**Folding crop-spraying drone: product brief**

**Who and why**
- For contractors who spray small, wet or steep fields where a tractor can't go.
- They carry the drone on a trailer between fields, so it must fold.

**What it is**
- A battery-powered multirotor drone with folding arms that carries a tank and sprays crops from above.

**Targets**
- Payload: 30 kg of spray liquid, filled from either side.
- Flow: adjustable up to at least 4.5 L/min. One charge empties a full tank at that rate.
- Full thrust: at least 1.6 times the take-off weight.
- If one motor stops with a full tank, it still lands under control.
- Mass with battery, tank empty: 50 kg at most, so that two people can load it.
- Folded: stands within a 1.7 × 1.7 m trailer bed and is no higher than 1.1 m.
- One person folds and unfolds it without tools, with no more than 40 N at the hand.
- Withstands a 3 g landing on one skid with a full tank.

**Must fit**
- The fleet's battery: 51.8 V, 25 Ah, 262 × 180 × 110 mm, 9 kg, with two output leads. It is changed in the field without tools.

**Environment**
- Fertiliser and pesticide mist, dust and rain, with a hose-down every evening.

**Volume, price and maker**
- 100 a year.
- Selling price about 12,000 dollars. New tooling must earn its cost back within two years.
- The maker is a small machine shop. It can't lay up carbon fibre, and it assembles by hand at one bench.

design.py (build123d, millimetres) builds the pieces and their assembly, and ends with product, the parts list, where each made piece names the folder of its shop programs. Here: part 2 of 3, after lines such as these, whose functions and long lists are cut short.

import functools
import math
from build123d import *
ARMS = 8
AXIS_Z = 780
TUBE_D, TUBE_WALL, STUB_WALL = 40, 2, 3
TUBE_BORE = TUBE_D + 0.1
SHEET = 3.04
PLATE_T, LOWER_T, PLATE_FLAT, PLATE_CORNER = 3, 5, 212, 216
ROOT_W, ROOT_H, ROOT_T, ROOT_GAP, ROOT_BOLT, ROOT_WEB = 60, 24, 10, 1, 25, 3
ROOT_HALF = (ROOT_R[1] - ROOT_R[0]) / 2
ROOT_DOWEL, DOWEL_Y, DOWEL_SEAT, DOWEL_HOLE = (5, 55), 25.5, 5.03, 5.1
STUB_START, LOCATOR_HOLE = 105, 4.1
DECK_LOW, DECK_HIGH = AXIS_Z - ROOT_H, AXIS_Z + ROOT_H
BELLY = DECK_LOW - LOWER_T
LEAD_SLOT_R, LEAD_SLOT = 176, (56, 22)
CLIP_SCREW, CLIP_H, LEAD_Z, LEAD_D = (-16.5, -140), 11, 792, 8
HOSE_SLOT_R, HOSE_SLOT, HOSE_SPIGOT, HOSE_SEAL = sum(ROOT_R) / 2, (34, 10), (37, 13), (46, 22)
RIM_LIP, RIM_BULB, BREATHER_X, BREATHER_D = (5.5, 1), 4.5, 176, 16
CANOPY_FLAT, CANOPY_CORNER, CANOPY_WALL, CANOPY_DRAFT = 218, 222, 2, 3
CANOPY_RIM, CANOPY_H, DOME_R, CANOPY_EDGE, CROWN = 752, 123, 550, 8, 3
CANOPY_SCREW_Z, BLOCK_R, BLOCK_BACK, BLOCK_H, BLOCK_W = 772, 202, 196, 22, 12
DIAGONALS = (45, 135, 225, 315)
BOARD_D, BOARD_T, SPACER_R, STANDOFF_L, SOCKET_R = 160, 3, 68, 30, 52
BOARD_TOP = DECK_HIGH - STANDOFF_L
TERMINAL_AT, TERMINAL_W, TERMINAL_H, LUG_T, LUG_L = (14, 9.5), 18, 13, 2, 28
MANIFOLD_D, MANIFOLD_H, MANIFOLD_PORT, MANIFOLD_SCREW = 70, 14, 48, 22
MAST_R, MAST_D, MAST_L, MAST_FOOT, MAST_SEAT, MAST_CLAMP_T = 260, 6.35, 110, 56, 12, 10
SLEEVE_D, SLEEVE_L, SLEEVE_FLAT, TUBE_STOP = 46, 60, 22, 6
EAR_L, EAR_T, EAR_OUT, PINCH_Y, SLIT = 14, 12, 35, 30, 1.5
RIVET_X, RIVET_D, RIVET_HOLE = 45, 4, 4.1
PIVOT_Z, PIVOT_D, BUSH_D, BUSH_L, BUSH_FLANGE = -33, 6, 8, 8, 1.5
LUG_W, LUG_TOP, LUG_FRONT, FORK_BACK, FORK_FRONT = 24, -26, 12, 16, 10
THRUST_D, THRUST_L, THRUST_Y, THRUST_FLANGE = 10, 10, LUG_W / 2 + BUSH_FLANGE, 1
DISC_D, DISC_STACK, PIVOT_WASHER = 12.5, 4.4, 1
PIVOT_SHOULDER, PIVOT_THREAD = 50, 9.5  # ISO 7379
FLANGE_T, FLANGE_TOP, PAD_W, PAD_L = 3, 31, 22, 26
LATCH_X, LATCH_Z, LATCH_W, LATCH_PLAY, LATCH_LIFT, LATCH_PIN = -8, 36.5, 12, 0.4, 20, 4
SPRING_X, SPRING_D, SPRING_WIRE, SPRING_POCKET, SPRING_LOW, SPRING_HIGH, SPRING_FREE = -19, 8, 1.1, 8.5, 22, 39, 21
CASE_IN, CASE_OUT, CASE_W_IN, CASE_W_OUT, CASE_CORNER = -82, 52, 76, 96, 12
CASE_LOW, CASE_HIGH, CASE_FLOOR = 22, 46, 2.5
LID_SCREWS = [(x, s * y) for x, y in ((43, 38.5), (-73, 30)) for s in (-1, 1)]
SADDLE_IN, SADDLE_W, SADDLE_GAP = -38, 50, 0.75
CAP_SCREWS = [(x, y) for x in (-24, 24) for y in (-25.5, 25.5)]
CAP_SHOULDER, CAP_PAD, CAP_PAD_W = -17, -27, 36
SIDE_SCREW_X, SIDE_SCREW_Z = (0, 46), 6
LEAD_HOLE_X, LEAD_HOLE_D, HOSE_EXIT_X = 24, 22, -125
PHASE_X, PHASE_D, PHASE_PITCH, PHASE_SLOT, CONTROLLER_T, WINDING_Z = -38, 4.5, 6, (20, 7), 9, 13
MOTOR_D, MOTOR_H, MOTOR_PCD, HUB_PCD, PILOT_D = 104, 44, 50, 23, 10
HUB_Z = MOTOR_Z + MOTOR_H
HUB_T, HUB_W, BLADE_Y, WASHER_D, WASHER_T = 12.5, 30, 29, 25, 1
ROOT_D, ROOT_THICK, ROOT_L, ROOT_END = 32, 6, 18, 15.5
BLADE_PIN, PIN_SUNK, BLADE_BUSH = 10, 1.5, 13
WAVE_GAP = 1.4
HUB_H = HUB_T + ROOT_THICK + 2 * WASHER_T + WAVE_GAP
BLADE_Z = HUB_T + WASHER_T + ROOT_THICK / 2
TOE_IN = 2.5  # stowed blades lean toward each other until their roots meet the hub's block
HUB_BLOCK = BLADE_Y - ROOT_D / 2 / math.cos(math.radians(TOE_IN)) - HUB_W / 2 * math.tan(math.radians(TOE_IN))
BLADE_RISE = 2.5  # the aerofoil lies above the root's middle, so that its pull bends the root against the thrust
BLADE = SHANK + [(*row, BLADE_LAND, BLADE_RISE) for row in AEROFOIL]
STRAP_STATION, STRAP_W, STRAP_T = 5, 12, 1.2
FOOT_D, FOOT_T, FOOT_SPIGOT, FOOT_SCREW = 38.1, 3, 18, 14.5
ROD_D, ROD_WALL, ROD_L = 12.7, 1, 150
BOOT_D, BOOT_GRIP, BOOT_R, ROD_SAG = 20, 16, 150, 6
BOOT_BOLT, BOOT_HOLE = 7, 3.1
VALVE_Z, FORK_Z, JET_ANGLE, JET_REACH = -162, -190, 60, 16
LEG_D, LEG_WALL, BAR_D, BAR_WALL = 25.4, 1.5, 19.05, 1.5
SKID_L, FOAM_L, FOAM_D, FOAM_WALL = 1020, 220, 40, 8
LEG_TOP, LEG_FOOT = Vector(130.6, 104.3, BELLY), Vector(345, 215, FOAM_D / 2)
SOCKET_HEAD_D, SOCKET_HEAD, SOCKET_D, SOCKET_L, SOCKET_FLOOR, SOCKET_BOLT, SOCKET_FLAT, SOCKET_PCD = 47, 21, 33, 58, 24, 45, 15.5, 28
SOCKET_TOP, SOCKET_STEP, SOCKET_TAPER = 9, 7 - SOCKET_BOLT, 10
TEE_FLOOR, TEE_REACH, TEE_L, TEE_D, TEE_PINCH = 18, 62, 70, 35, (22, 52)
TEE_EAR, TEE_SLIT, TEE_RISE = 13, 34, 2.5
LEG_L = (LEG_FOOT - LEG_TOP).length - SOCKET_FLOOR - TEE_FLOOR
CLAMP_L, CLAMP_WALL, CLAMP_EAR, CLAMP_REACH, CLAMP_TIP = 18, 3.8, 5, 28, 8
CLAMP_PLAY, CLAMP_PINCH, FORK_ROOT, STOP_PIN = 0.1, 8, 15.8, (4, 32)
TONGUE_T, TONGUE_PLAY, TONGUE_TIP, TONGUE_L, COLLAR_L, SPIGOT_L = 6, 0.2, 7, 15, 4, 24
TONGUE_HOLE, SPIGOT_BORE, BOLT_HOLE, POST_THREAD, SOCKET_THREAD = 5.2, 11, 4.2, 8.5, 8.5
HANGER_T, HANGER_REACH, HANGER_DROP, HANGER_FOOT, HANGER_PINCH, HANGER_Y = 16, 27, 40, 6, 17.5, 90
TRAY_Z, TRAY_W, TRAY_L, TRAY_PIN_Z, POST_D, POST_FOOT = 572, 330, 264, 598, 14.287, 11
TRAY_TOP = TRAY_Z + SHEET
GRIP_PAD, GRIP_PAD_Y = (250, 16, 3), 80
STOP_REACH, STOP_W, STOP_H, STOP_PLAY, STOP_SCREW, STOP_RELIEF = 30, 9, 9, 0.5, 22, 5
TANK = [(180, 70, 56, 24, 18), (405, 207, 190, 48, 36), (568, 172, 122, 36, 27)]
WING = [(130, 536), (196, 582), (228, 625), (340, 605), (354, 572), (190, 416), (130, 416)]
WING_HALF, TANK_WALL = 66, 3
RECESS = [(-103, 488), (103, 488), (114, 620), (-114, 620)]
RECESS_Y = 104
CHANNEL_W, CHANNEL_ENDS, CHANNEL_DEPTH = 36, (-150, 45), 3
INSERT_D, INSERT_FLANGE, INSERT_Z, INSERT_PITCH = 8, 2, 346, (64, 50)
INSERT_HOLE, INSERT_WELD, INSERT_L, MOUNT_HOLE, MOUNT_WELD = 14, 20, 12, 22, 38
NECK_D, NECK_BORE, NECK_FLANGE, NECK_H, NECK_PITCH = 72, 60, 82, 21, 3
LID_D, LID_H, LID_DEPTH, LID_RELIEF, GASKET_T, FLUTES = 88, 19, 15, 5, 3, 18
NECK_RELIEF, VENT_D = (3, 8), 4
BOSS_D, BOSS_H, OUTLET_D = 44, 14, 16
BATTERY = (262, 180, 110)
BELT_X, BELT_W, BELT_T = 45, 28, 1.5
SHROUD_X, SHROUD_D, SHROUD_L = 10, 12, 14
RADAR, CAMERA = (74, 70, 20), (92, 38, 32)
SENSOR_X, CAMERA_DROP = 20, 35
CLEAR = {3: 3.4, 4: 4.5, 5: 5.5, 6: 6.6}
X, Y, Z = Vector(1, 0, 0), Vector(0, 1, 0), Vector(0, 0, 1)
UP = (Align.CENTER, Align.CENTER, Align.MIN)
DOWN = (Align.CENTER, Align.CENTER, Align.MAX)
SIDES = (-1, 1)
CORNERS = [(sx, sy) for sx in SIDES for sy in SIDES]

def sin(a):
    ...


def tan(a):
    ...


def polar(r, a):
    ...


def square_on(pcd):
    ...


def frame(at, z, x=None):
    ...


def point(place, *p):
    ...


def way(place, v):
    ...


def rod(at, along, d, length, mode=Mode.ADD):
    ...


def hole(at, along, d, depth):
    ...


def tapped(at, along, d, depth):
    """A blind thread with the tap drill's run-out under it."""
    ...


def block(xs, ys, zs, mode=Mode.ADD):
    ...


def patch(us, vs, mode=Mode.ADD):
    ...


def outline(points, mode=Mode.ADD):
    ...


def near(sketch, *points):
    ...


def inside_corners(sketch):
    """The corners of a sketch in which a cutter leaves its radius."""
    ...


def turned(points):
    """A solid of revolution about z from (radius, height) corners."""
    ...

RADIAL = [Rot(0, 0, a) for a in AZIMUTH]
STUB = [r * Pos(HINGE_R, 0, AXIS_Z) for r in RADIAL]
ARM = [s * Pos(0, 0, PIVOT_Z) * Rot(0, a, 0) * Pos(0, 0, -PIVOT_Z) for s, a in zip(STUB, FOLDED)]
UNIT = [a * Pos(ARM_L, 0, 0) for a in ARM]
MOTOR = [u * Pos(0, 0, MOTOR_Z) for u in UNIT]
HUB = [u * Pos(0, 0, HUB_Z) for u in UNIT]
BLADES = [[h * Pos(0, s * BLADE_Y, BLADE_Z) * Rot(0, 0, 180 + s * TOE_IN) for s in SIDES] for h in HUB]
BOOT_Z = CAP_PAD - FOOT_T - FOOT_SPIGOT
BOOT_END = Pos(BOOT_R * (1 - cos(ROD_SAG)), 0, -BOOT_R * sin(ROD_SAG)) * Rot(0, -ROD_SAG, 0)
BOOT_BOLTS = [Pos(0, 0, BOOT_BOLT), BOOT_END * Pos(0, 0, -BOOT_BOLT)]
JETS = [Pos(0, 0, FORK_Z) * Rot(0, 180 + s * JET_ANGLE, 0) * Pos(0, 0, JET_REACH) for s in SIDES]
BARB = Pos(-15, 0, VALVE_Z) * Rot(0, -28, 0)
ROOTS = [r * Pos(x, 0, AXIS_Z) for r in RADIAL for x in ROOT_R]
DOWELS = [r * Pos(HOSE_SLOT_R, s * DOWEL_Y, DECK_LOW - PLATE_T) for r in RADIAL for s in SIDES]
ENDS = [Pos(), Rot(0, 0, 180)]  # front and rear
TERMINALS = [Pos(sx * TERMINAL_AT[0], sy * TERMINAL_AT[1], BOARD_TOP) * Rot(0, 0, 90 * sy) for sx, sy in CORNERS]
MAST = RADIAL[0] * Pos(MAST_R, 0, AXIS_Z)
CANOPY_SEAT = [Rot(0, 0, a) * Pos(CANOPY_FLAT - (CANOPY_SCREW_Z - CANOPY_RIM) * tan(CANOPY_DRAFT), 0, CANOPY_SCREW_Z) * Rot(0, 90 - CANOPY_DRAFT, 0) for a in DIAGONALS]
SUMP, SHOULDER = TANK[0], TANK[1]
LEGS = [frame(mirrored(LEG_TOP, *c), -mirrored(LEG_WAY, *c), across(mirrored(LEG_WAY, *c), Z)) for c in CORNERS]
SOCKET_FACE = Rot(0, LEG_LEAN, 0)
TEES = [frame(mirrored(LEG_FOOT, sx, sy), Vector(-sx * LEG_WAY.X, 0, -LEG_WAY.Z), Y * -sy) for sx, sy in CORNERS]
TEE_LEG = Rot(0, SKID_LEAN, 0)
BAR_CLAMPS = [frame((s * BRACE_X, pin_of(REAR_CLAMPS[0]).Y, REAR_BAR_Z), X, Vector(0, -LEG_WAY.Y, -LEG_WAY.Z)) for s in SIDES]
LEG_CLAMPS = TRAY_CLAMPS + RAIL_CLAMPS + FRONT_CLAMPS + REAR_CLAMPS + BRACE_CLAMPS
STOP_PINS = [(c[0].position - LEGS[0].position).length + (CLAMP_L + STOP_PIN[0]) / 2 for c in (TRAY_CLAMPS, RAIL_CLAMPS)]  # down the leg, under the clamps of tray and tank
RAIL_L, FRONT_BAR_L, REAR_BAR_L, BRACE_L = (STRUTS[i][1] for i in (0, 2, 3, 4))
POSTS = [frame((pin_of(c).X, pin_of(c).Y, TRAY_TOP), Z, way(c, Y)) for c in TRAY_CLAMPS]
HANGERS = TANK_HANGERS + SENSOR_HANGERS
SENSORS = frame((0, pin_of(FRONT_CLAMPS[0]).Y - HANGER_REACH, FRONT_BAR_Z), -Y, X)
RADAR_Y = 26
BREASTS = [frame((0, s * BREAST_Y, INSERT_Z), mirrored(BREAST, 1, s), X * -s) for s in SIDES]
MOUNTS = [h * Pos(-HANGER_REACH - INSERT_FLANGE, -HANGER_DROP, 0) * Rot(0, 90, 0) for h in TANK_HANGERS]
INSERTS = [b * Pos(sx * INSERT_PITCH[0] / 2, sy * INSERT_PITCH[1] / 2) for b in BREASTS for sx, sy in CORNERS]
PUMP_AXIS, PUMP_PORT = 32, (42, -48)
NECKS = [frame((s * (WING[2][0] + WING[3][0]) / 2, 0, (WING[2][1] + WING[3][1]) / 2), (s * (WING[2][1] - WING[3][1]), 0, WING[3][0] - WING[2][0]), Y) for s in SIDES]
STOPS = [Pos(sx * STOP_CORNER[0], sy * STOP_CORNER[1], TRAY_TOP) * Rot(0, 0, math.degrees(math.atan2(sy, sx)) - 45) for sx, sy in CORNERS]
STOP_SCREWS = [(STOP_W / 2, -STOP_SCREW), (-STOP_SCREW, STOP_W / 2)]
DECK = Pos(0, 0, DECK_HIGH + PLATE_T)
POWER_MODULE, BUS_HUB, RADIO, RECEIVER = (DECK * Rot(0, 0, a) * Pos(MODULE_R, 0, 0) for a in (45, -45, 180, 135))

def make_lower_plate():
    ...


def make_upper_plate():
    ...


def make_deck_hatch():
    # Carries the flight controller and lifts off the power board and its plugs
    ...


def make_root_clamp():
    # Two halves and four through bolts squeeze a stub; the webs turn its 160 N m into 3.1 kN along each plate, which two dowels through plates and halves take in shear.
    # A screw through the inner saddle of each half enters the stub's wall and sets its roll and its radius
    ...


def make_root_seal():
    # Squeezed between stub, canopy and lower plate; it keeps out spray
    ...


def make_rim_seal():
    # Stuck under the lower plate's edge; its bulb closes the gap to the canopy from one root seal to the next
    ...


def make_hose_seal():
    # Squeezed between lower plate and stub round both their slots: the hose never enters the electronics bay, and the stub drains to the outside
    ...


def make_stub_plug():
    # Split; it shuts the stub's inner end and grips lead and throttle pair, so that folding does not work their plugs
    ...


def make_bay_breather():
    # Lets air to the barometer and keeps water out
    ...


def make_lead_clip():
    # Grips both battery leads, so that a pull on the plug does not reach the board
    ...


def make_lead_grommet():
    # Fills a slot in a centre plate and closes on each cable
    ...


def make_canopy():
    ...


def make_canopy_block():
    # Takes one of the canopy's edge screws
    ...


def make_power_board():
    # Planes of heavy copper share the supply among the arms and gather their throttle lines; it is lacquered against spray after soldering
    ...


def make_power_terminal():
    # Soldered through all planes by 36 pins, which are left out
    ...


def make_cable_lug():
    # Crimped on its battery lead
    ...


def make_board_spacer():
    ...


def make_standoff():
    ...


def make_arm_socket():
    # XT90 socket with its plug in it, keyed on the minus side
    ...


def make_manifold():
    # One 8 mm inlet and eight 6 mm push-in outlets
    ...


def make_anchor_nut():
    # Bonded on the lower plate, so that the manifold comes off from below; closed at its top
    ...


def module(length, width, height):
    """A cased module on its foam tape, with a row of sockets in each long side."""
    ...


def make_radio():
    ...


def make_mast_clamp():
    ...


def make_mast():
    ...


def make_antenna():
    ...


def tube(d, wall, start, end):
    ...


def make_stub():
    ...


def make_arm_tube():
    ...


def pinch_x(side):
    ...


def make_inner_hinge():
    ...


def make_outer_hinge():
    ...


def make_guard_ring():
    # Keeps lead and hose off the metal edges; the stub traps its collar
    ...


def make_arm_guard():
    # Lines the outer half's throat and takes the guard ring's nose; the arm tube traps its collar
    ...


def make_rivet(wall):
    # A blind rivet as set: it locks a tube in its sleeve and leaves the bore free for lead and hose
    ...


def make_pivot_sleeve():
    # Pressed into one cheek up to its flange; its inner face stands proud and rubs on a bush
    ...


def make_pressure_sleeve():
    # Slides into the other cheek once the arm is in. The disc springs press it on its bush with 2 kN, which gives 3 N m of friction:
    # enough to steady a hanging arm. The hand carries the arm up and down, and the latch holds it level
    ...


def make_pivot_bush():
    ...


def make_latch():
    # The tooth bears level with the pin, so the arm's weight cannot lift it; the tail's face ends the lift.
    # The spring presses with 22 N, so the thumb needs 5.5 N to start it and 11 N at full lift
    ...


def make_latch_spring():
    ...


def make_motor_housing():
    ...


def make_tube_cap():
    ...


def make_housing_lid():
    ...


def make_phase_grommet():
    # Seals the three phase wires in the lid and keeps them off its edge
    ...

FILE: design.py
def make_motor_controller():
    # Potted board with its power stage and two capacitors. It lies beside the lead hole, over which it holds the keyed socket for
    # supply, throttle and lamp; the phase wires plug into its top
    end = LEAD_HOLE_X - LEAD_HOLE_D / 2 - 3
    with BuildPart() as board:
        block((end - 76, end), (-25, 25), (0, CONTROLLER_T))
        with Locations((-14, 0, CONTROLLER_T)), GridLocations(12, 14, 3, 3):
            Box(8, 10, 2, align=UP)
        for s in SIDES:
            rod((-62, s * 17, 12), X, 12.5, 25)
        block((end - 5, LEAD_HOLE_X + 9), (-12, 12), (CONTROLLER_T - 3, CONTROLLER_T + 8))
        with BuildSketch():
            with Locations((LEAD_HOLE_X, 0)):
                outline([(-6.5, -10), (6.5, -10), (6.5, 7), (3.5, 10), (-6.5, 10)])
        extrude(amount=CONTROLLER_T, mode=Mode.SUBTRACT)
        for i in (-1, 0, 1):
            hole((PHASE_X, i * PHASE_PITCH, CONTROLLER_T), -Z, PHASE_D, 3)
    return board.part


def make_motor_base():
    with BuildPart() as base:
        turned([(14, 0), (46, 0), (46, 4), (31, 6), (31, 9), (18, 9), (18, 33), (14, 33), (14, 25), (12.5, 25), (12.5, 11), (14, 11)])
        for p in square_on(MOTOR_PCD):
            hole((*p, 0), Z, 4, 8)
        with BuildSketch():  # for the phase wires
            with Locations((PHASE_X, 0)):
                SlotOverall(*PHASE_SLOT, rotation=90)
        extrude(amount=WINDING_Z, mode=Mode.SUBTRACT)
    return base.part


def make_motor_winding():
    # 96 x 16 stack with 36 wound teeth
    with BuildPart() as stator:
        with BuildSketch(Plane.XY.offset(WINDING_Z)):
            Circle(36)
            Circle(18, mode=Mode.SUBTRACT)
            with PolarLocations(41.5, 36):
                Rectangle(12.8, 5.4)
        extrude(amount=16)
    return stator.part


def make_motor_bearing():
    # 6001-2RS
    with BuildPart() as bearing:
        turned([(6.05, 0), (8.5, 0), (8.5, 0.5), (12, 0.5), (12, 0), (14, 0), (14, 8), (12, 8), (12, 7.5), (8.5, 7.5), (8.5, 8), (6.05, 8)])
    return bearing.part


def make_motor_bell():
    r = MOTOR_D / 2
    with BuildPart() as bell:
        turned([(0, 1), (8, 1), (8, 2.9), (6, 2.9), (6, 33.1), (8, 33.1), (8, 33.5), (17, 33.5), (22, 38), (48.5, 38), (48.5, 5), (r, 5), (r, 41), (r - 1, 42), (17, 42), (17, MOTOR_H),
                (PILOT_D / 2, MOTOR_H), (PILOT_D / 2, MOTOR_H + 3), (0, MOTOR_H + 3)])
        with Locations((0, 0, 36)), PolarLocations(r - 2, 12):  # the cooling fan's outlets
            Box(8, 17, 3.6, mode=Mode.SUBTRACT)
        for p in square_on(HUB_PCD):
            hole((*p, MOTOR_H), -Z, 4, 11)
    return bell.part


def make_arm_lamp():
    with BuildPart() as lamp:
        turned([(0, -14), (TUBE_D / 2 - TUBE_WALL - 0.1, -14), (TUBE_D / 2 - TUBE_WALL - 0.1, 0), (22, 0), (22, 6), (18, 10), (0, 11)])
        for s in SIDES:
            hole((-SIDE_SCREW_Z, s * 14, SIDE_SCREW_X[1] - CASE_OUT), Y * s, 4.1, 6)
    return lamp.part


def hub_plan():
    with BuildSketch() as plan:
        SlotCenterToCenter(2 * BLADE_Y, HUB_W, rotation=90)
    return plan.sketch


def make_prop_hub():
    with BuildPart() as hub:
        extrude(hub_plan(), HUB_T)
        Box(HUB_W, 2 * HUB_BLOCK, HUB_H, align=UP)
        hole((0, 0, 0), Z, PILOT_D + 0.1, HUB_H)
        for p in square_on(HUB_PCD):
            hole((*p, 0), Z, CLEAR[4], HUB_H)
        for s in SIDES:
            hole((0, s * BLADE_Y, 0), Z, 6, HUB_T)
            hole((0, s * BLADE_Y, HUB_T), -Z, BLADE_PIN, PIN_SUNK)
    return hub.part


def make_hub_cap():
    with BuildPart() as cap:
        with BuildSketch():
            add(hub_plan())
            with Locations(*square_on(HUB_PCD)):
                Circle(CLEAR[4] / 2, mode=Mode.SUBTRACT)
            with Locations((0, -BLADE_Y), (0, BLADE_Y)):
                Circle(3.15, mode=Mode.SUBTRACT)
        extrude(amount=SHEET)
    return cap.part


def make_blade_sleeve():
    # The blade swings on it. Its foot stands in the hub's seat and takes the blade's pull; the bolt's 6 kN bear on its ends with 145 MPa at most
    r = BLADE_PIN / 2 - 0.015
    with BuildPart() as sleeve:
        turned([(3.1, -PIN_SUNK), (r - 0.2, -PIN_SUNK), (r, 0.2 - PIN_SUNK), (r, HUB_H - HUB_T), (3.1, HUB_H - HUB_T)])
    return sleeve.part


def make_blade_bush():
    # Bonded in the blade's eye: it spreads the pull and holds the pitch within 0.5 degrees
    r, bore, half = BLADE_BUSH / 2 - 0.05, BLADE_PIN / 2 + 0.01, ROOT_THICK / 2 - 0.1
    with BuildPart() as bush:
        turned([(bore, -half), (r, -half), (r, half - 0.3), (r - 0.3, half), (bore, half)])
    return bush.part


def blade_section(hand, x, lead, trail, pitch, above, below, land, rise):
    shape = [(0, 0), (0.04, 0.42), (0.14, 0.82), (0.32, 1), (0.55, 0.86), (0.8, 0.45), (1, 0)]
    top, bottom = [[Vector(x, hand * (y := lead + (trail - lead) * u), rise + y * tan(pitch) + s * (land / 2 + (t - land / 2) * f)) for u, f in shape] for s, t in ((1, above), (-1, below))]
    along = [math.sqrt(u) for u, f in shape]
    return Wire([Edge.make_spline(top, parameters=along), Edge.make_line(top[-1], bottom[-1]), Edge.make_spline(bottom, parameters=along), Edge.make_line(bottom[0], top[0])])


def blade(hand):
    with BuildPart() as vane:
        with BuildSketch():
            Circle(ROOT_D / 2)
            patch((0, ROOT_L), (-ROOT_D / 2, ROOT_D / 2))
            patch((-ROOT_D, -ROOT_END), (-ROOT_D, ROOT_D), Mode.SUBTRACT)
            Circle(BLADE_BUSH / 2, mode=Mode.SUBTRACT)
        extrude(amount=ROOT_THICK / 2, both=True)
        loft([Face(blade_section(hand, *row)) for row in BLADE])  # the shank starts as the root's whole section and runs into the aerofoil without a step
    return vane.part


def make_blade_ccw():
    return blade(1)


def make_blade_cw():
    return blade(-1)


def belt(rollers, grow):
    """The taut outline round circles (u, v, radius), listed anticlockwise."""
    spans = []
    for (u, v, r), (p, q, s) in zip(rollers, rollers[1:] + rollers[:1]):
        out = math.degrees(math.atan2(q - v, p - u) - math.acos((r - s) / math.hypot(p - u, q - v)))
        spans.append((Vector(u, v) + Vector(polar(r + grow, out)), Vector(p, q) + Vector(polar(s + grow, out))))
    with BuildSketch(Plane.YZ) as loop:
        with BuildLine():
            for (a, b), (c, _) in zip(spans, spans[1:] + spans[:1]):
                Line(a, b)
                TangentArc(b, c, tangent=b - a)
        make_face()
    return loop.sketch


def make_blade_strap():
    x, lead, trail, pitch, above, *_ = BLADE[STRAP_STATION]
    y, z = BLADE_Y - x * sin(TOE_IN), HUB_Z + BLADE_Z + BLADE_RISE
    rollers = [(0, 0, TUBE_D / 2), (y - trail - 0.6, z + trail * tan(pitch), 1), (y - lead / 2, z + lead / 2 * tan(pitch) + above - 4, 4), (-y - lead + 1.5, z + lead * tan(pitch), 2)]
    with BuildPart() as strap:
        extrude(belt(rollers, STRAP_T), STRAP_W / 2, both=True)
        extrude(belt(rollers, 0), STRAP_W / 2, both=True, mode=Mode.SUBTRACT)
        rod((-STRAP_W / 2, 0, 0), X, TUBE_D + 2 * STRAP_T + 0.6, STRAP_W)  # one turn round the tube
        hole((-STRAP_W / 2, 0, 0), X, TUBE_BORE, STRAP_W)
    return strap.part


# ================================================================ Nozzles
def foot_blank():
    r, end = ROD_D / 2, -FOOT_T - FOOT_SPIGOT
    with BuildPart() as blank:
        turned([(0, 0), (FOOT_D / 2 - 0.3, 0), (FOOT_D / 2 - 0.3, -FOOT_T), (r, -FOOT_T), (r, end + 1), (r - 1, end), (0, end)])
    return blank.part


def make_nozzle_foot():
    blank = foot_blank()
    with BuildPart() as foot:
        add(blank)
        for s in SIDES:
            hole((s * FOOT_SCREW, 0, 0), -Z, CLEAR[4], FOOT_T)
        hole((0, -ROD_D, BOOT_BOLT - FOOT_T - FOOT_SPIGOT), Y, BOOT_HOLE, 2 * ROD_D)
    return foot.part


def make_rod_boot():
    # A silicone sleeve lets the rod give way on landing; it sags under the nozzle when the arm hangs. A bolt through each end holds and aims the rod
    with BuildPart() as boot:
        with BuildLine() as spine:
            Line((0, 0, BOOT_GRIP), (0, 0, 0))
            TangentArc((0, 0, 0), BOOT_END.position, tangent=-Z)
            Line(BOOT_END.position, point(BOOT_END, 0, 0, -BOOT_GRIP))
        with BuildSketch(Plane.XY.offset(BOOT_GRIP)):
            Circle(BOOT_D / 2)
            Circle(ROD_D / 2 - 0.2, mode=Mode.SUBTRACT)
        sweep(path=spine.line)
        for place in BOOT_BOLTS:
            hole(point(place, 0, -BOOT_D, 0), Y, BOOT_HOLE, 2 * BOOT_D)
    return boot.part


def plain_tube(d, wall, length):
    with BuildPart() as cut:
        tube(d, wall, 0, length)
    return cut.part


def make_nozzle_rod():
    with BuildPart() as lance:
        tube(ROD_D, ROD_WALL, 0, ROD_L)
        hole((0, -ROD_D, ROD_L - BOOT_BOLT), Y, BOOT_HOLE, 2 * ROD_D)
    return lance.part


def make_nozzle_body():
    with BuildPart() as body:
        turned([(0, -ROD_L), (ROD_D / 2 + 0.05, -ROD_L), (ROD_D / 2 + 0.05, 14 - ROD_L), (9, 14 - ROD_L), (9, VALVE_Z + 10), (11, VALVE_Z + 9), (11, VALVE_Z - 12), (8, VALVE_Z - 14),
                (8, FORK_Z + 12), (10, FORK_Z + 10), (10, FORK_Z - 7), (0, FORK_Z - 9)])
        rod((0, 0, VALVE_Z), Y, 15, 16)
        rod((0, 14, VALVE_Z), Y, 22, 16)  # anti-drip valve
        rod((0, 0, VALVE_Z), -X, 12, 21)
        rod(BARB.position, way(BARB, Z), 9, 20)
        for jet in JETS:
            rod(jet.position, way(jet, -Z), 14, JET_REACH - 2)
    return body.part


def make_nozzle_cap():
    with BuildPart() as cap:
        turned([(0, 0), (12, 0), (12, 10), (9, 13), (9, 17), (0, 17)])
        with Locations((0, 0, 2)):
            Box(4, 32, 12, align=UP)
    return cap.part


def make_nozzle_tip():
    with BuildPart() as tip:
        turned([(0, 17), (5.5, 17), (5.5, 20), (3.5, 23), (0, 23)])
        block((-0.6, 0.6), (-6, 6), (21, 23), Mode.SUBTRACT)
    return tip.part


def make_hose_coupler():
    with BuildPart() as coupler:
        turned([(3, -16), (6, -16), (6, -14), (5, -14), (6.5, -12), (6.5, 12), (5, 14), (7, 14), (7, 16), (3, 16)])
    return coupler.part


# ================================================================ Landing gear
def socket_blank():
    # Its mouth is tapered, so that the battery passes when it is lifted over its stops
    head, neck, bore = SOCKET_HEAD_D / 2, SOCKET_D / 2, LEG_D / 2 + 0.05
    with BuildPart() as blank:
        turned([(0, SOCKET_TOP), (head, SOCKET_TOP), (head, 5 - SOCKET_HEAD), (neck, -SOCKET_HEAD - 2), (neck, SOCKET_TAPER - SOCKET_L), (bore + 1.3, -SOCKET_L),
                (bore + 0.5, -SOCKET_L), (bore, 0.5 - SOCKET_L), (bore, -SOCKET_FLOOR), (0, -SOCKET_FLOOR)])
    return blank.part


def make_leg_socket():
    head, blank = SOCKET_HEAD_D / 2, socket_blank()
    with BuildPart() as socket:
        add(blank)
        with Locations(SOCKET_FACE):
            Box(80, 80, 30, align=UP, mode=Mode.SUBTRACT)
        for p in square_on(SOCKET_PCD):
            tapped(point(SOCKET_FACE, *p, 0), way(SOCKET_FACE, -Z), 4, SOCKET_THREAD)
        for s in SIDES:
            block((-head, head), (s * SOCKET_FLAT, s * head), (-SOCKET_L, SOCKET_STEP), Mode.SUBTRACT)
        hole((0, -head, -SOCKET_BOLT), Y, BOLT_HOLE, 2 * head)
    return socket.part


def make_leg():
    with BuildPart() as leg:
        tube(LEG_D, LEG_WALL, -LEG_L, 0)
        hole((0, -LEG_D, SOCKET_FLOOR - SOCKET_BOLT), Y, BOLT_HOLE, 2 * LEG_D)
        for down in STOP_PINS:
            hole((0, -LEG_D, SOCKET_FLOOR - down), Y, STOP_PIN[0], 2 * LEG_D)
    return leg.part


def make_skid():
    with BuildPart() as skid:
        tube(LEG_D, LEG_WALL, -SKID_L / 2, SKID_L / 2)
        for s in SIDES:
            hole((-LEG_D, 0, s * LEG_FOOT.Y), X, BOLT_HOLE, 2 * LEG_D)
    return skid.part


def make_skid_tee():
    # Thin below the skid, where it bears no weight: it stands 5 clear of the ground, so the foam lands first
    up = way(TEE_LEG, Z)
    with BuildPart() as tee:
        rod((-TEE_L / 2, 0, TEE_RISE), X, TEE_D, TEE_L)
        rod((0, 0, 0), up, TEE_D - 1.5, TEE_REACH)
        rod((0, -TEE_D / 2 - 1, 0), Y, 12, TEE_D + 2)
        with BuildSketch(Plane(TEE_LEG * Plane.XZ.location)) as ear:
            with Locations((TEE_PINCH[0] - 6, TEE_PINCH[1])):
                SlotCenterToCenter(12, 13)
        extrude(ear.sketch, TEE_EAR / 2, both=True)
        hole((-TEE_L / 2, 0, 0), X, LEG_D + 0.3, TEE_L)
        hole(up * TEE_FLOOR, up, LEG_D + 0.1, TEE_REACH)
        with Locations(TEE_LEG * Pos(TEE_D / 2, 0, TEE_REACH)):
            Box(TEE_D, SLIT, TEE_SLIT, align=DOWN, mode=Mode.SUBTRACT)
        hole(point(TEE_LEG, TEE_PINCH[0], -TEE_EAR, TEE_PINCH[1]), Y, CLEAR[4], 2 * TEE_EAR)
        hole((0, -TEE_D, 0), Y, CLEAR[4], 2 * TEE_D)
    return tee.part


def make_skid_foam():
    return plain_tube(FOAM_D, FOAM_WALL, FOAM_L)


def make_skid_plug():
    r = LEG_D / 2 - LEG_WALL + 0.3
    with BuildPart() as plug:
        turned([(0, -16), (r - 1, -16), (r, -14), (r, 0), (FOAM_D / 2 - 4, 0), (FOAM_D / 2 - 4, 4), (r + 2, 7), (r - 2, 7), (r - 2, 4), (0, 4)])
    return plug.part


def fork_clamp(bore):
    """A slit ring with a pinch screw of its own, and a fork whose bolt only pins a tongue."""
    gap, pinch = (TONGUE_T + TONGUE_PLAY) / 2, -bore / 2 - CLAMP_PINCH
    with BuildPart() as clamp:
        with BuildSketch() as plan:
            Circle(bore / 2 + CLAMP_WALL)
            patch((0, CLAMP_REACH + CLAMP_TIP), (-gap - CLAMP_EAR, gap + CLAMP_EAR))
            patch((0, pinch - 5), (-EAR_T / 2, EAR_T / 2))
            fillet(inside_corners(plan.sketch_local), 5)
            Circle((bore + CLAMP_PLAY) / 2, mode=Mode.SUBTRACT)
            patch((FORK_ROOT, CLAMP_REACH + CLAMP_TIP), (-gap, gap), Mode.SUBTRACT)
            patch((0, pinch - 5), (-SLIT / 2, SLIT / 2), Mode.SUBTRACT)
        extrude(amount=CLAMP_L / 2, both=True)
        hole((CLAMP_REACH, -bore, 0), Y, TONGUE_HOLE, 2 * bore)
        hole((pinch, 0, 0), Y, CLEAR[4], EAR_T / 2 + 1)
        hole((pinch, 0, 0), -Y, 4, EAR_T / 2 + 1)
    return clamp.part


def make_leg_clamp():
    return fork_clamp(LEG_D)


def make_bar_clamp():
    return fork_clamp(BAR_D)


def tongue(zs, pin):
    for s in SIDES:
        block((s * TONGUE_T / 2, s * BAR_D), (-BAR_D, BAR_D), zs, Mode.SUBTRACT)
    hole((-BAR_D, 0, pin), X, TONGUE_HOLE, 2 * BAR_D)


def make_tube_end():
    r, spigot, seat = BAR_D / 2, BAR_D / 2 - BAR_WALL - 0.1, TONGUE_L + COLLAR_L
    with BuildPart() as end:
        turned([(0, -TONGUE_TIP), (r, -TONGUE_TIP), (r, seat), (spigot, seat), (spigot, seat + SPIGOT_L - 1), (spigot - 0.5, seat + SPIGOT_L), (0, seat + SPIGOT_L)])
        hole((0, 0, seat + SPIGOT_L), -Z, SPIGOT_BORE, SPIGOT_L - 2)
        tongue((-TONGUE_TIP, TONGUE_L), 0)
    return end.part


def make_side_rail():
    # Carries the tank
    return plain_tube(BAR_D, BAR_WALL, RAIL_L)


def make_front_bar():
    return plain_tube(BAR_D, BAR_WALL, FRONT_BAR_L)


def make_rear_bar():
    return plain_tube(BAR_D, BAR_WALL, REAR_BAR_L)


def make_brace():
    return plain_tube(BAR_D, BAR_WALL, BRACE_L)


def make_hanger():
    back, toe = HANGER_FOOT - HANGER_REACH, -HANGER_DROP - 8
    with BuildPart() as hanger:
        with BuildSketch() as plan:
            Circle(BAR_D / 2 + CLAMP_WALL)
            outline([(0, 6), (-HANGER_REACH, -8), (-HANGER_REACH, toe), (back, toe), (back, -HANGER_DROP + 9), (-2, -8)])
            patch((0, HANGER_PINCH + 5), (-EAR_T / 2, EAR_T / 2))
            fillet(inside_corners(plan.sketch_local), 2.6)
            Circle((BAR_D + CLAMP_PLAY) / 2, mode=Mode.SUBTRACT)
            patch((0, HANGER_PINCH + 5), (-SLIT / 2, SLIT / 2), Mode.SUBTRACT)
        extrude(amount=HANGER_T / 2, both=True)
        hole((-HANGER_REACH, -HANGER_DROP, 0), X, CLEAR[5], HANGER_FOOT)
        hole((HANGER_PINCH, 0, 0), -Y, CLEAR[4], EAR_T / 2)
        hole((HANGER_PINCH, 0, 0), Y, 4, EAR_T / 2)
    return hanger.part


def make_tray_post():
    pin = TRAY_PIN_Z - TRAY_TOP
    with BuildPart() as post:
        Cylinder(POST_D / 2, pin + TONGUE_TIP, align=UP)
        tongue((POST_FOOT, pin + TONGUE_TIP), pin)
        tapped((0, 0, 0), Z, 4, POST_THREAD)
    return post.part


def make_battery_tray():
    with BuildPart() as tray:
        with BuildSketch():
            RectangleRounded(TRAY_W, TRAY_L, 8)
            with Locations(*[(sx * BELT_X, sy * (BATTERY[1] + BELT_T) / 2) for sx, sy in CORNERS]):
                SlotOverall(BELT_W + 6, 4, mode=Mode.SUBTRACT)
            with GridLocations(92, 80, 3, 2):  # lightening
                RectangleRounded(74, 62, 12, mode=Mode.SUBTRACT)
            with Locations(*[(p.position.X, p.position.Y) for p in POSTS + SEATS["Stop screw"]]):
                Circle(CLEAR[4] / 2, mode=Mode.SUBTRACT)
        extrude(amount=SHEET)
    return tray.part


def make_battery_stop():
    # One at each corner of the pack, so that it cannot slide out from under its belts
    with BuildPart() as stop:
        with BuildSketch() as plan:
            outline([(0, 0), (0, -STOP_REACH), (STOP_W, -STOP_REACH), (STOP_W, STOP_W), (-STOP_REACH, STOP_W), (-STOP_REACH, 0)])
            fillet(near(plan.sketch_local, (STOP_W, STOP_W)), 5)
            Circle(STOP_RELIEF / 2, mode=Mode.SUBTRACT)
        extrude(amount=STOP_H)
        for p in STOP_SCREWS:
            hole((*p, 0), Z, 4, STOP_H)
    return stop.part


# ================================================================ Tank and pump
def creases(solid):
    """The edges at which two faces meet at an angle."""
    sides = {}
    for face in solid.faces():
        for edge in face.edges():
            sides.setdefault(edge, []).append(face)
    return [e for e, f in sides.items() if len(f) == 2 and f[0].normal_at(e @ 0.5).get_angle(f[1].normal_at(e @ 0.5)) > 3]


def rounded_prism(points, y0, y1, r):
    with BuildPart() as prism:
        with BuildSketch(Plane.XZ.offset(-y0)):
            outline(points)
        extrude(amount=y1 - y0, dir=Y)
        fillet(prism.edges(), r)
    return prism.part


@functools.cache
def tank_form():
    rings = [[(x, cy - y, z), (x, y - cy, z), (x - cx, y, z), (cx - x, y, z), (-x, y - cy, z), (-x, cy - y, z), (cx - x, -y, z), (x - cx, -y, z)] for z, x, y, cx, cy in TANK]
    facets = [rings[0], rings[-1], *([a[i - 1], a[i], b[i], b[i - 1]] for a, b in zip(rings, rings[1:]) for i in range(8))]
    belly = Solid(Shell([Face(Wire.make_polygon(f)) for f in facets]))
    recess = rounded_prism(RECESS, -SHOULDER[2] - 34, -RECESS_Y, 10)
    wings = [rounded_prism([(s * x, z) for x, z in WING], -WING_HALF, WING_HALF, 16) for s in SIDES]
    channel = BREASTS[0] * rounded_prism([(sx * CHANNEL_W / 2, z) for sx, z in ((-1, -CHANNEL_DEPTH), (1, -CHANNEL_DEPTH), (1, 20), (-1, 20))], *CHANNEL_ENDS, 8)
    with BuildPart() as form:
        add(belly)
        fillet(form.edges(), 14)
        add(recess, mode=Mode.SUBTRACT)
        fillet(creases(form.part), 8)
        add(wings)
        add(channel, mode=Mode.SUBTRACT)
        fillet(creases(form.part), 6)
    return form.part


def make_tank():
    outside = tank_form()
    room = offset(outside, -TANK_WALL)
    with BuildPart() as tank:
        add(outside)
        add(room, mode=Mode.SUBTRACT)
        for place, d in [*((n, NECK_BORE + 4) for n in NECKS), *((i, INSERT_HOLE) for i in INSERTS), *((m, MOUNT_HOLE) for m in MOUNTS), (Pos(0, 0, SUMP[0]) * Rot(180, 0, 0), OUTLET_D + 6)]:
            hole(point(place, 0, 0, 1), way(place, -Z), d, TANK_WALL + 2)
    return tank.part

def make_insert_boss(bore=INSERT_HOLE, weld=INSERT_WELD):
    # Closed at the back and spin-welded into the wall, so that no screw reaches the liquid
    r, seat = bore / 2 - 0.1, INSERT_FLANGE - INSERT_L
    with BuildPart() as boss:
        turned([(INSERT_D / 2, INSERT_FLANGE), (weld / 2, INSERT_FLANGE), (weld / 2, 0), (r, 0), (r, seat - 3), (0, seat - 3), (0, seat), (INSERT_D / 2, seat)])
    return boss.part


def make_mount_boss():
    # Four carry the tank; 850 N on a hard landing are 1.1 MPa in the weld
    return make_insert_boss(MOUNT_HOLE, MOUNT_WELD)


def make_tank_insert():
    with BuildPart() as insert:
        tube(INSERT_D, (INSERT_D - 5) / 2, INSERT_FLANGE - INSERT_L, INSERT_FLANGE)
    return insert.part


def make_filler_neck():
    # Spin-welded on its wing
    r, bore, (low, high) = NECK_D / 2, NECK_BORE / 2, NECK_RELIEF
    with BuildPart() as neck:
        turned([(bore, -TANK_WALL), (bore + 1.9, -TANK_WALL), (bore + 1.9, 0), (NECK_FLANGE / 2, 0), (NECK_FLANGE / 2, low), (r - 2, low), (r - 2, high), (r, high), (r, NECK_H - 2), (r - 2, NECK_H), (bore, NECK_H)])
    return neck.part


def make_filler_cap():
    r = LID_D / 2
    with BuildPart() as cap:
        turned([(VENT_D / 2, LID_H), (r - 2, LID_H), (r, LID_H - 2), (r, 0), (NECK_D / 2, 0), (NECK_D / 2, LID_DEPTH - LID_RELIEF), (NECK_D / 2 + 0.3, LID_DEPTH - LID_RELIEF), (NECK_D / 2 + 0.3, LID_DEPTH), (VENT_D / 2, LID_DEPTH)])
        with PolarLocations(r + 2, FLUTES):
            Cylinder(5, LID_H, align=UP, mode=Mode.SUBTRACT)
    return cap.part


def make_cap_gasket():
    # Captive behind the cap's thread and squeezed by a fifth on the neck
    with BuildPart() as gasket:
        tube(NECK_D, 7, 0, GASKET_T)
    return gasket.part


def make_cap_breather():
    # A duckbill lets air in as the tank empties, and no liquid out
    r = VENT_D / 2 + 0.1
    with BuildPart() as valve:
        turned([(0, LID_DEPTH - 9), (1, LID_DEPTH - 9), (r, LID_DEPTH - 1), (r + 1.5, LID_DEPTH - 1), (r + 1.5, LID_DEPTH), (r, LID_DEPTH), (r, LID_H), (r + 0.6, LID_H), (r - 0.4, LID_H + 1),
                (1.2, LID_H + 1), (1.2, LID_DEPTH - 2), (0, LID_DEPTH - 8)])
    return valve.part


def make_outlet_boss():
    # Spin-welded under the sump; M16 x 1.5
    r = OUTLET_D / 2
    with BuildPart() as boss:
        turned([(r, 0), (BOSS_D / 2 - 2, 0), (BOSS_D / 2, 2), (BOSS_D / 2, BOSS_H), (r + 2.9, BOSS_H), (r + 2.9, BOSS_H + TANK_WALL), (r, BOSS_H + TANK_WALL)])
    return boss.part


def make_outlet_elbow():
    with BuildPart() as elbow:
        turned([(0, -28), (8, -28), (10, -26), (10, -5), (12, -5), (12, 0), (OUTLET_D / 2, 0), (OUTLET_D / 2, 12), (6.5, 12), (6.5, 50), (4, 50), (4, -22), (0, -22)])
        rod((7, 0, -18), X, 17, 25)
        hole((0, 0, -18), X, 8, 32)
    return elbow.part


def make_pump():
    # Diaphragm head, eccentric and stator on one foot
    with BuildPart() as pump:
        with BuildSketch():
            RectangleRounded(INSERT_PITCH[0] + 16, INSERT_PITCH[1] + 16, 6)
            with GridLocations(*INSERT_PITCH, 2, 2):
                Circle(CLEAR[5] / 2, mode=Mode.SUBTRACT)
        extrude(amount=4)
        with BuildSketch(Plane.XZ.offset(-4)):
            with Locations((0, PUMP_AXIS - 1)):
                RectangleRounded(52, 56, 7)
        extrude(amount=66)
        rod((0, 4, PUMP_AXIS), Y, 40, 26)
        hole((0, 4, PUMP_AXIS), Y, 8.1, 26)
        rod((-PUMP_PORT[0], PUMP_PORT[1], PUMP_AXIS), X, 14, 2 * PUMP_PORT[0])
    return pump.part


def make_pump_rotor():
    with BuildPart() as bell:
        turned([(0, 4.1), (4, 4.1), (4, 30.1), (21, 30.1), (21, 8), (25, 8), (25, 33), (22, 36), (0, 36)])
    return bell.part


def make_flow_meter():
    with BuildPart() as meter:
        turned([(0, 0), (6.98, 0), (6.98, -10), (9.5, -10), (9.5, 6), (7, 6), (7, 46), (0, 46)])
        rod((0, -11, 22), Y, 28, 22)
    return meter.part


# ================================================================ Battery and sensors
def make_battery():
    w, d, h = BATTERY
    with BuildPart() as pack:
        with BuildSketch(Plane.YZ):
            with Locations((0, h / 2)):
                RectangleRounded(d, h, 5)
        extrude(amount=w / 2, both=True)
        for x in (-w / 2 + 20, w / 2 - 42):  # seams of the end caps
            with BuildSketch(Plane.YZ.offset(x)):
                with Locations((0, h / 2)):
                    Rectangle(d + 2, h + 2)
                    RectangleRounded(d - 3, h - 3, 4, mode=Mode.SUBTRACT)
            extrude(amount=2, mode=Mode.SUBTRACT)
        with BuildSketch(Plane.XZ.offset(d / 2)):
            with Locations((-15, h / 2)):
                RectangleRounded(170, 78, 12)
        extrude(amount=-1.5, mode=Mode.SUBTRACT)
        for s in SIDES:
            block((w / 2 - 27, w / 2 - 3), (s * (d / 2 + 12), s * d / 2), (58, 90))
    return pack.part


def make_battery_pad():
    # Cushions the strapped pack
    with BuildPart() as pad:
        with BuildSketch():
            RectangleRounded(*GRIP_PAD[:2], 3)
        extrude(amount=GRIP_PAD[2])
    return pad.part


def make_battery_belt():
    (_, d, h), under = BATTERY, SHEET + GRIP_PAD[2]
    with BuildPart() as loop:
        with BuildSketch(Plane.YZ):
            with Locations((0, (h - under) / 2)):
                RectangleRounded(d + 2 * BELT_T, h + under + 2 * BELT_T, 2 + BELT_T)
                RectangleRounded(d, h + under, 2, mode=Mode.SUBTRACT)
        extrude(amount=BELT_W / 2, both=True)
    return loop.part


def make_belt_stud():
    with BuildPart() as stud:
        turned([(0, 0), (7.5, 0), (7.5, 1.5), (5, 3), (0, 3.5)])
    return stud.part


def power_plug(width, length, live):
    # The live half, on the battery, has its sockets sunk in two insulating shrouds; the aircraft's half has pins, sunk in the shrouds' pockets
    with BuildPart() as plug:
        with BuildSketch(Plane.XZ):
            outline([(-10, 0), (10, 0), (width / 2, -22), (width / 2, -length), (-width / 2, -length), (-width / 2, -22)])
        extrude(amount=9, both=True)
        chamfer(plug.edges().group_by(Axis.Y)[0] + plug.edges().group_by(Axis.Y)[-1], 2)
        for s in SIDES:
            if live:
                rod((s * SHROUD_X, 0, -length), -Z, SHROUD_D, SHROUD_L)
                hole((s * SHROUD_X, 0, -length), -Z, 7, SHROUD_L)
            else:
                hole((s * SHROUD_X, 0, -length), Z, SHROUD_D + 0.2, SHROUD_L)
                rod((s * SHROUD_X, 0, 2 - length), Z, 6.8, SHROUD_L)
    return plug.part


def make_plug_cap():
    # Goes over both shrouds by its long side
    with BuildPart() as cap:
        Box(24, 16, 44, align=DOWN)
        fillet(cap.edges(), 3)
        for s in SIDES:
            hole((-12, 0, s * SHROUD_X - 22), X, SHROUD_D, SHROUD_L)
    return cap.part


def make_sensor_plate():
    with BuildPart() as plate:
        with BuildSketch():
            with Locations((0, (HANGER_DROP - CAMERA_DROP) / 2)):
                RectangleRounded(2 * SENSOR_X + 20, HANGER_DROP + CAMERA_DROP + 20, 6)
            RectangleRounded(24, 40, 6, mode=Mode.SUBTRACT)
            for y, d in ((HANGER_DROP, 5), (-CAMERA_DROP, 4)):
                with Locations((-SENSOR_X, y), (SENSOR_X, y)):
                    Circle(CLEAR[d] / 2, mode=Mode.SUBTRACT)
        extrude(amount=SHEET)
    return plate.part


def make_radar():
    w, h, t = RADAR
    with BuildPart() as case:
        with BuildSketch():
            RectangleRounded(w, h, 7)
        extrude(amount=t)
        for sx, sy in CORNERS:
            hole((sx * (w / 2 - 5.5), sy * (h / 2 - 6), t), -Z, 6, 3)
            rod((sx * (w / 2 - 5.5), sy * (h / 2 - 6), t - 3), Z, 4.5, 2)
        for s in SIDES:
            hole((s * SENSOR_X, HANGER_DROP - RADAR_Y, 0), Z, 5, 9)
    return case.part


def make_radome():
    with BuildPart() as dome:
        with BuildSketch(Plane.XY.offset(RADAR[2])):
            RectangleRounded(RADAR[0] - 21, RADAR[1] - 9, 4)
        extrude(amount=4)
        chamfer(dome.edges().group_by(Axis.Z)[-1], 1.5)
    return dome.part


def make_camera():
    w, h, t = CAMERA
    with BuildPart() as case:
        with BuildSketch():
            SlotOverall(w, h)
        extrude(amount=t)
        fillet(case.edges().group_by(Axis.Z)[-1], 3)
        block((-26, 26), (h / 2 - 2, h / 2 + 6), (0, t - 8))
        rod((0, -h / 2, t / 2), -Y, 15, 20)  # tilt servo; the head is drawn fixed
        rod((0, 0, t), Z, 18, 4)
        hole((0, 0, t + 4), -Z, 12, 3)
        for s in SIDES:
            hole((s * 29, 0, t), -Z, 20, 3)
            hole((s * SENSOR_X, 0, 0), Z, 4, 9)
    return case.part


def make_camera_lamp():
    with BuildPart() as lens:
        turned([(0, 0), (8, 0), (8, 2), (5, 3.5), (0, 4)])
    return lens.part


# ================================================================ Standard parts
def make_screw(kind, d, length):
    key = {"ISO4762": {3: 2.5, 4: 3, 5: 4, 6: 5}, "ISO7380": {4: 2.5, 5: 3, 6: 4}}[kind][d]
    r, h = ({3: 2.75, 4: 3.5, 5: 4.25, 6: 5}[d], d) if kind == "ISO4762" else ({4: 3.8, 5: 4.75, 6: 5.25}[d], 0.55 * d)
    crown = [(r, h)] if kind == "ISO4762" else [(r, 0.2 * h), (0.62 * key, h)]
    with BuildPart() as screw:
        turned([(0, -length), (d / 2, -length), (d / 2, 0), (r, 0), *crown, (0, h)])
        with BuildSketch(Plane.XY.offset(h)):
            RegularPolygon(key / 2, 6, major_radius=False)
        extrude(amount=-0.55 * h, mode=Mode.SUBTRACT)
    return screw.part


def make_lock_nut(d):
    flats, hexagon, height = {3: (5.5, 2.4, 4), 4: (7, 3.2, 5), 5: (8, 4.7, 6.2), 6: (10, 5.2, 7)}[d]
    with BuildPart() as nut:
        with BuildSketch():
            RegularPolygon(flats / 2, 6, major_radius=False)
        extrude(amount=hexagon)
        Cylinder(0.46 * flats, height, align=UP)
        Hole(d / 2)
    return nut.part


def make_dowel(d, length):
    with BuildPart() as pin:
        Cylinder(d / 2, length, align=UP)
        chamfer(pin.edges().filter_by(GeomType.CIRCLE), d / 10)
    return pin.part


def seated(places, points, out):
    """Screws or nuts at these points of each place, their heads facing the given way."""
    return [place * frame(p, out) for place in places for p in points]


EARS = (TONGUE_T + TONGUE_PLAY) / 2 + CLAMP_EAR
SLEEVES = [(s, -1) for s in STUB] + [(a, 1) for a in ARM]
RIVETS = [p * frame((side * RIVET_X, 0, s * SLEEVE_FLAT), Z * s) for p, side in SLEEVES for s in SIDES]
# Screws that end in a tapped hole are set with medium thread-locker; all others have lock nuts
# name: standard, thread, length, seats
SCREWS = {
    "Root bolt": ("ISO4762", 4, 65, seated(ROOTS, [(0, s * ROOT_BOLT, ROOT_H + PLATE_T) for s in SIDES], Z)),
    "Locating screw": ("ISO7380", 4, 10, seated(ROOTS[::2], [(0, 0, ROOT_H + PLATE_T)], Z)),
    "Lower locating screw": ("ISO7380", 4, 12, seated(ROOTS[::2], [(0, 0, -ROOT_H - LOWER_T)], -Z)),
    "Socket screw": ("ISO7380", 4, 12, seated([leg * SOCKET_FACE for leg in LEGS], [(*p, LOWER_T) for p in square_on(SOCKET_PCD)], Z)),
    "Block screw": ("ISO7380", 4, 12, seated([Pos()], [(*polar(BLOCK_R, a), BELLY) for a in DIAGONALS], -Z)),
    "Canopy screw": ("ISO7380", 4, 10, CANOPY_SEAT),
    "Manifold screw": ("ISO7380", 4, 20, seated([Pos()], [(s * MANIFOLD_SCREW, 0, BELLY - MANIFOLD_H + 2) for s in SIDES], -Z)),
    "Lug screw": ("ISO4762", 6, 12, [t * Pos(0, 0, TERMINAL_H + LUG_T) for t in TERMINALS]),
    "Board screw": ("ISO4762", 3, 30, seated([Pos()], [(*polar(SPACER_R, a), BELLY) for a in DIAGONALS], -Z)),
    "Hatch screw": ("ISO4762", 3, 8, [DECK * Pos(*polar(SPACER_R, a)) for a in DIAGONALS]),
    "Clip screw": ("ISO4762", 4, 20, [DECK * end * Pos(*CLIP_SCREW) for end in ENDS]),
    "Mast screw": ("ISO4762", 4, 12, seated([MAST], [(0, EAR_T / 2, -PINCH_Y)], Y)),
    "Pinch screw": ("ISO4762", 4, 12, [p * Pos(pinch_x(s), PINCH_Y, EAR_T / 2) for p, s in SLEEVES]),
    "Pivot bolt": ("ISO7379", 5, PIVOT_SHOULDER + PIVOT_THREAD, seated(STUB, [(0, THRUST_Y + THRUST_L + DISC_STACK, PIVOT_Z)], Y)),
    "Cap screw": ("ISO4762", 4, 30, seated(UNIT, [(*p, CAP_SHOULDER) for p in CAP_SCREWS], -Z)),
    "Side screw": ("ISO7380", 4, 10, [u * frame((x, s * SADDLE_W / 2, SIDE_SCREW_Z), Y * s) for u in UNIT for x in SIDE_SCREW_X for s in SIDES]),
    "Lid screw": ("ISO7380", 4, 12, seated(MOTOR, [(*p, 0) for p in LID_SCREWS], Z)),
    "Motor screw": ("ISO4762", 4, 10, seated(MOTOR, [(*p, -SHEET) for p in square_on(MOTOR_PCD)], -Z)),
    "Hub screw": ("ISO7380", 4, 35, seated(HUB, [(*p, HUB_H + SHEET) for p in square_on(HUB_PCD)], Z)),
    "Blade bolt": ("ISO7380", 6, 25, seated(HUB, [(0, s * BLADE_Y, HUB_H + SHEET) for s in SIDES], Z)),
    "Foot screw": ("ISO4762", 4, 8, seated(UNIT, [(s * FOOT_SCREW, 0, CAP_PAD - FOOT_T) for s in SIDES], -Z)),
    "Boot bolt": ("ISO4762", 3, 25, seated([u * Pos(0, 0, BOOT_Z) * b for u in UNIT for b in BOOT_BOLTS], [(0, BOOT_D / 2, 0)], Y)),
    "Leg bolt": ("ISO4762", 4, 40, seated(LEGS, [(0, SOCKET_FLAT, -SOCKET_BOLT)], Y)),
    "Skid bolt": ("ISO4762", 4, 45, seated(TEES, [(0, TEE_D / 2 + 1, 0)], Y)),
    "Tee screw": ("ISO4762", 4, 20, seated([t * TEE_LEG for t in TEES], [(TEE_PINCH[0], TEE_EAR / 2, TEE_PINCH[1])], Y)),
    "Clamp bolt": ("ISO4762", 5, 25, [c * frame((CLAMP_REACH, s * EARS, 0), Y * s) for c in LEG_CLAMPS + BAR_CLAMPS for s in SIDES if s * way(c, Y).dot(c.position - Z * c.position.Z) > 0]),
    "Ring screw": ("ISO4762", 4, 12, [c * frame((-d / 2 - CLAMP_PINCH, EAR_T / 2, 0), Y) for clamps, d in ((LEG_CLAMPS, LEG_D), (BAR_CLAMPS, BAR_D)) for c in clamps]),
    "Hanger screw": ("ISO4762", 4, 12, seated(HANGERS, [(HANGER_PINCH, -EAR_T / 2, 0)], -Y)),
    "Tank screw": ("ISO4762", 5, 16, seated(HANGERS, [(HANGER_FOOT - HANGER_REACH, -HANGER_DROP, 0)], X)),
    "Tray screw": ("ISO7380", 4, 10, seated(POSTS, [(0, 0, -SHEET)], -Z)),
    "Stop screw": ("ISO7380", 4, 10, seated(STOPS, [(*p, -SHEET) for p in STOP_SCREWS], -Z)),
    "Pump screw": ("ISO4762", 5, 12, [i * Pos(0, 0, INSERT_FLANGE + 4) for i in INSERTS[4:]]),
    "Camera screw": ("ISO4762", 4, 10, seated([SENSORS], [(s * SENSOR_X, -CAMERA_DROP, 0) for s in SIDES], -Z)),
}
# name: the bolt that it sits on, and the grip between them
NUTS = {"Root nut": ("Root bolt", 2 * ROOT_H + PLATE_T + LOWER_T), "Clip nut": ("Clip screw", PLATE_T + CLIP_H), "Boot nut": ("Boot bolt", BOOT_D),
        "Pivot nut": ("Pivot bolt", DISC_STACK + THRUST_L + THRUST_Y + SLEEVE_D / 2 + THRUST_FLANGE + PIVOT_WASHER),
        "Leg nut": ("Leg bolt", 2 * SOCKET_FLAT), "Skid nut": ("Skid bolt", TEE_D + 2), "Tee nut": ("Tee screw", TEE_EAR), "Clamp nut": ("Clamp bolt", 2 * EARS)}
SEATS = {name: row[3] for name, row in SCREWS.items()} | {name: [p * Pos(0, 0, -grip) * Rot(180, 0, 0) for p in SCREWS[bolt][3]] for name, (bolt, grip) in NUTS.items()}


def copies(part, places):
    return [place * part for place in places]


def fitted(name):
    return copies(make_screw(*SCREWS[name][:3]) if name in SCREWS else make_lock_nut(SCREWS[NUTS[name][0]][1]), SEATS[name])


if __name__ == "__main__":
    along_x = Rot(0, 90, 0)
    sensor_face = SENSORS * Pos(0, 0, SHEET)
    camera = sensor_face * Pos(0, -CAMERA_DROP, 0)
    cap_z = NECK_H + 0.8 * GASKET_T - LID_DEPTH
    assembly = Compound(children=[
        Pos(0, 0, BELLY) * make_lower_plate(),  # Lower plate-1
        Pos(0, 0, DECK_HIGH) * make_upper_plate(),  # Upper plate-1
        Pos(0, 0, DECK_HIGH) * make_deck_hatch(),  # Deck hatch-1
        *copies(make_root_clamp(), [r * Pos(ROOT_HALF, 0, 0) * Rot(a, 0, 0) for a in (180, 0) for r in ROOTS[::2]]),  # Root clamp
        *copies(make_dowel(*ROOT_DOWEL), DOWELS),  # Root dowel
        *copies(make_root_seal(), [r * Pos(CANOPY_CORNER, 0, AXIS_Z) * along_x for r in RADIAL]),  # Root seal
        Pos(0, 0, BELLY) * make_rim_seal(),  # Rim seal-1
        *copies(make_hose_seal(), [r * Pos(HOSE_SLOT_R, 0, DECK_LOW) for r in RADIAL]),  # Hose seal
        *copies(make_stub_plug(), [r * Pos(STUB_START, 0, AXIS_Z) * along_x for r in RADIAL]),  # Stub plug
        Pos(BREATHER_X, 0, BELLY) * make_bay_breather(),  # Bay breather-1
        *copies(make_lead_grommet(), [end * Pos(0, -LEAD_SLOT_R, z) for z in (BELLY, DECK_HIGH) for end in ENDS]),  # Lead grommet
        *copies(make_lead_clip(), [end * Pos(0, CLIP_SCREW[1], DECK_HIGH) for end in ENDS]),  # Lead clip
        Pos(0, 0, CANOPY_RIM) * make_canopy(),  # Canopy-1
        *copies(make_canopy_block(), [Rot(0, 0, a) * Pos(BLOCK_R, 0, DECK_LOW) for a in DIAGONALS]),  # Canopy block
        Pos(0, 0, BOARD_TOP - BOARD_T) * make_power_board(),  # Power board-1
        *copies(make_board_spacer(), [Pos(*polar(SPACER_R, a), DECK_LOW) for a in DIAGONALS]),  # Board spacer
        *copies(make_standoff(), [Pos(*polar(SPACER_R, a), BOARD_TOP) for a in DIAGONALS]),  # Standoff
        *copies(make_arm_socket(), [r * Pos(SOCKET_R, 0, BOARD_TOP) for r in RADIAL]),  # Arm socket
        *copies(make_power_terminal(), TERMINALS),  # Power terminal
        *copies(make_cable_lug(), [t * Pos(0, 0, TERMINAL_H) for t in TERMINALS]),  # Cable lug
        Pos(0, 0, BELLY) * make_manifold(),  # Manifold-1
        *copies(make_anchor_nut(), [Pos(s * MANIFOLD_SCREW, 0, BELLY + PLATE_T) for s in SIDES]),  # Anchor nut
        DECK * module(72, 52, 20),  # Flight controller-1
        POWER_MODULE * module(42, 56, 18),  # Power module-1
        BUS_HUB * module(54, 62, 18),  # Bus hub-1
        RADIO * make_radio(),  # Radio-1
        RECEIVER * module(34, 44, 15),  # Receiver-1
        MAST * make_mast_clamp(),  # Mast clamp-1
        MAST * Pos(0, 0, MAST_FOOT - MAST_SEAT) * make_mast(),  # Mast-1
        MAST * Pos(0, 0, MAST_FOOT - MAST_SEAT + MAST_L - 8) * make_antenna(),  # Antenna-1
        *copies(make_stub(), STUB),  # Stub
        *copies(make_inner_hinge(), STUB),  # Inner hinge
        *copies(make_guard_ring(), [s * along_x for s in STUB]),  # Guard ring
        *copies(make_rivet(STUB_WALL), RIVETS[:2 * ARMS]),  # Stub rivet
        *copies(make_pivot_sleeve(), seated(STUB, [(0, -THRUST_Y, PIVOT_Z)], -Y)),  # Pivot sleeve
        *copies(make_pressure_sleeve(), seated(STUB, [(0, THRUST_Y, PIVOT_Z)], Y)),  # Pressure sleeve
        *copies(plain_tube(DISC_D, (DISC_D - 6.2) / 2, DISC_STACK), seated(STUB, [(0, THRUST_Y + THRUST_L, PIVOT_Z)], Y)),  # Disc springs
        *copies(plain_tube(10, 2.35, PIVOT_WASHER), [p * Pos(0, 0, -PIVOT_WASHER) for p in SEATS["Pivot nut"]]),  # Pivot washer
        *copies(make_latch(), STUB),  # Latch
        *copies(make_dowel(LATCH_PIN, PAD_W), seated(STUB, [(LATCH_X, -PAD_W / 2, LATCH_Z)], Y)),  # Latch pin
        *copies(make_latch_spring(), [s * Pos(SPRING_X, 0, SPRING_LOW) for s in STUB]),  # Latch spring
        *copies(make_outer_hinge(), ARM),  # Outer hinge
        *copies(make_arm_guard(), [a * Rot(0, -90, 0) for a in ARM]),  # Arm guard
        *copies(make_rivet(TUBE_WALL), RIVETS[2 * ARMS:]),  # Arm rivet
        *copies(make_pivot_bush(), [a * frame((0, s * LUG_W / 2, PIVOT_Z), Y * s) for a in ARM for s in SIDES]),  # Pivot bush
        *copies(make_arm_tube(), ARM),  # Arm tube
        *copies(make_motor_housing(), UNIT),  # Motor housing
        *copies(make_tube_cap(), UNIT),  # Tube cap
        *copies(make_motor_controller(), [u * Pos(0, 0, CASE_LOW + CASE_FLOOR) for u in UNIT]),  # Motor controller
        *copies(make_housing_lid(), [u * Pos(0, 0, CASE_HIGH) for u in UNIT]),  # Housing lid
        *copies(make_phase_grommet(), [u * Pos(PHASE_X, 0, CASE_HIGH) for u in UNIT]),  # Phase grommet
        *copies(make_motor_base(), MOTOR),  # Motor base
        *copies(make_motor_winding(), MOTOR),  # Motor winding
        *copies(make_motor_bearing(), [m * Pos(0, 0, z) for m in MOTOR for z in (3, 25)]),  # Motor bearing
        *copies(make_motor_bell(), MOTOR),  # Motor bell
        *copies(make_arm_lamp(), [u * Pos(CASE_OUT, 0, 0) * along_x for u in UNIT]),  # Arm lamp
        *copies(make_prop_hub(), HUB),  # Prop hub
        *copies(make_hub_cap(), [h * Pos(0, 0, HUB_H) for h in HUB]),  # Hub cap
        *copies(make_blade_sleeve(), [h * Pos(0, s * BLADE_Y, HUB_T) for h in HUB for s in SIDES]),  # Blade sleeve
        *copies(plain_tube(WASHER_D, (WASHER_D - BLADE_PIN - 0.2) / 2, WASHER_T), [h * Pos(0, s * BLADE_Y, z) for h in HUB for z in (HUB_T, BLADE_Z + ROOT_THICK / 2) for s in SIDES]),  # Blade washer
        *copies(plain_tube(WASHER_D, (WASHER_D - BLADE_PIN - 0.5) / 2, WAVE_GAP), [h * Pos(0, s * BLADE_Y, HUB_H - WAVE_GAP) for h in HUB for s in SIDES]),  # Wave washer
        *copies(make_blade_ccw(), [b for pair in BLADES[0::2] for b in pair]),  # Blade CCW
        *copies(make_blade_cw(), [b for pair in BLADES[1::2] for b in pair]),  # Blade CW
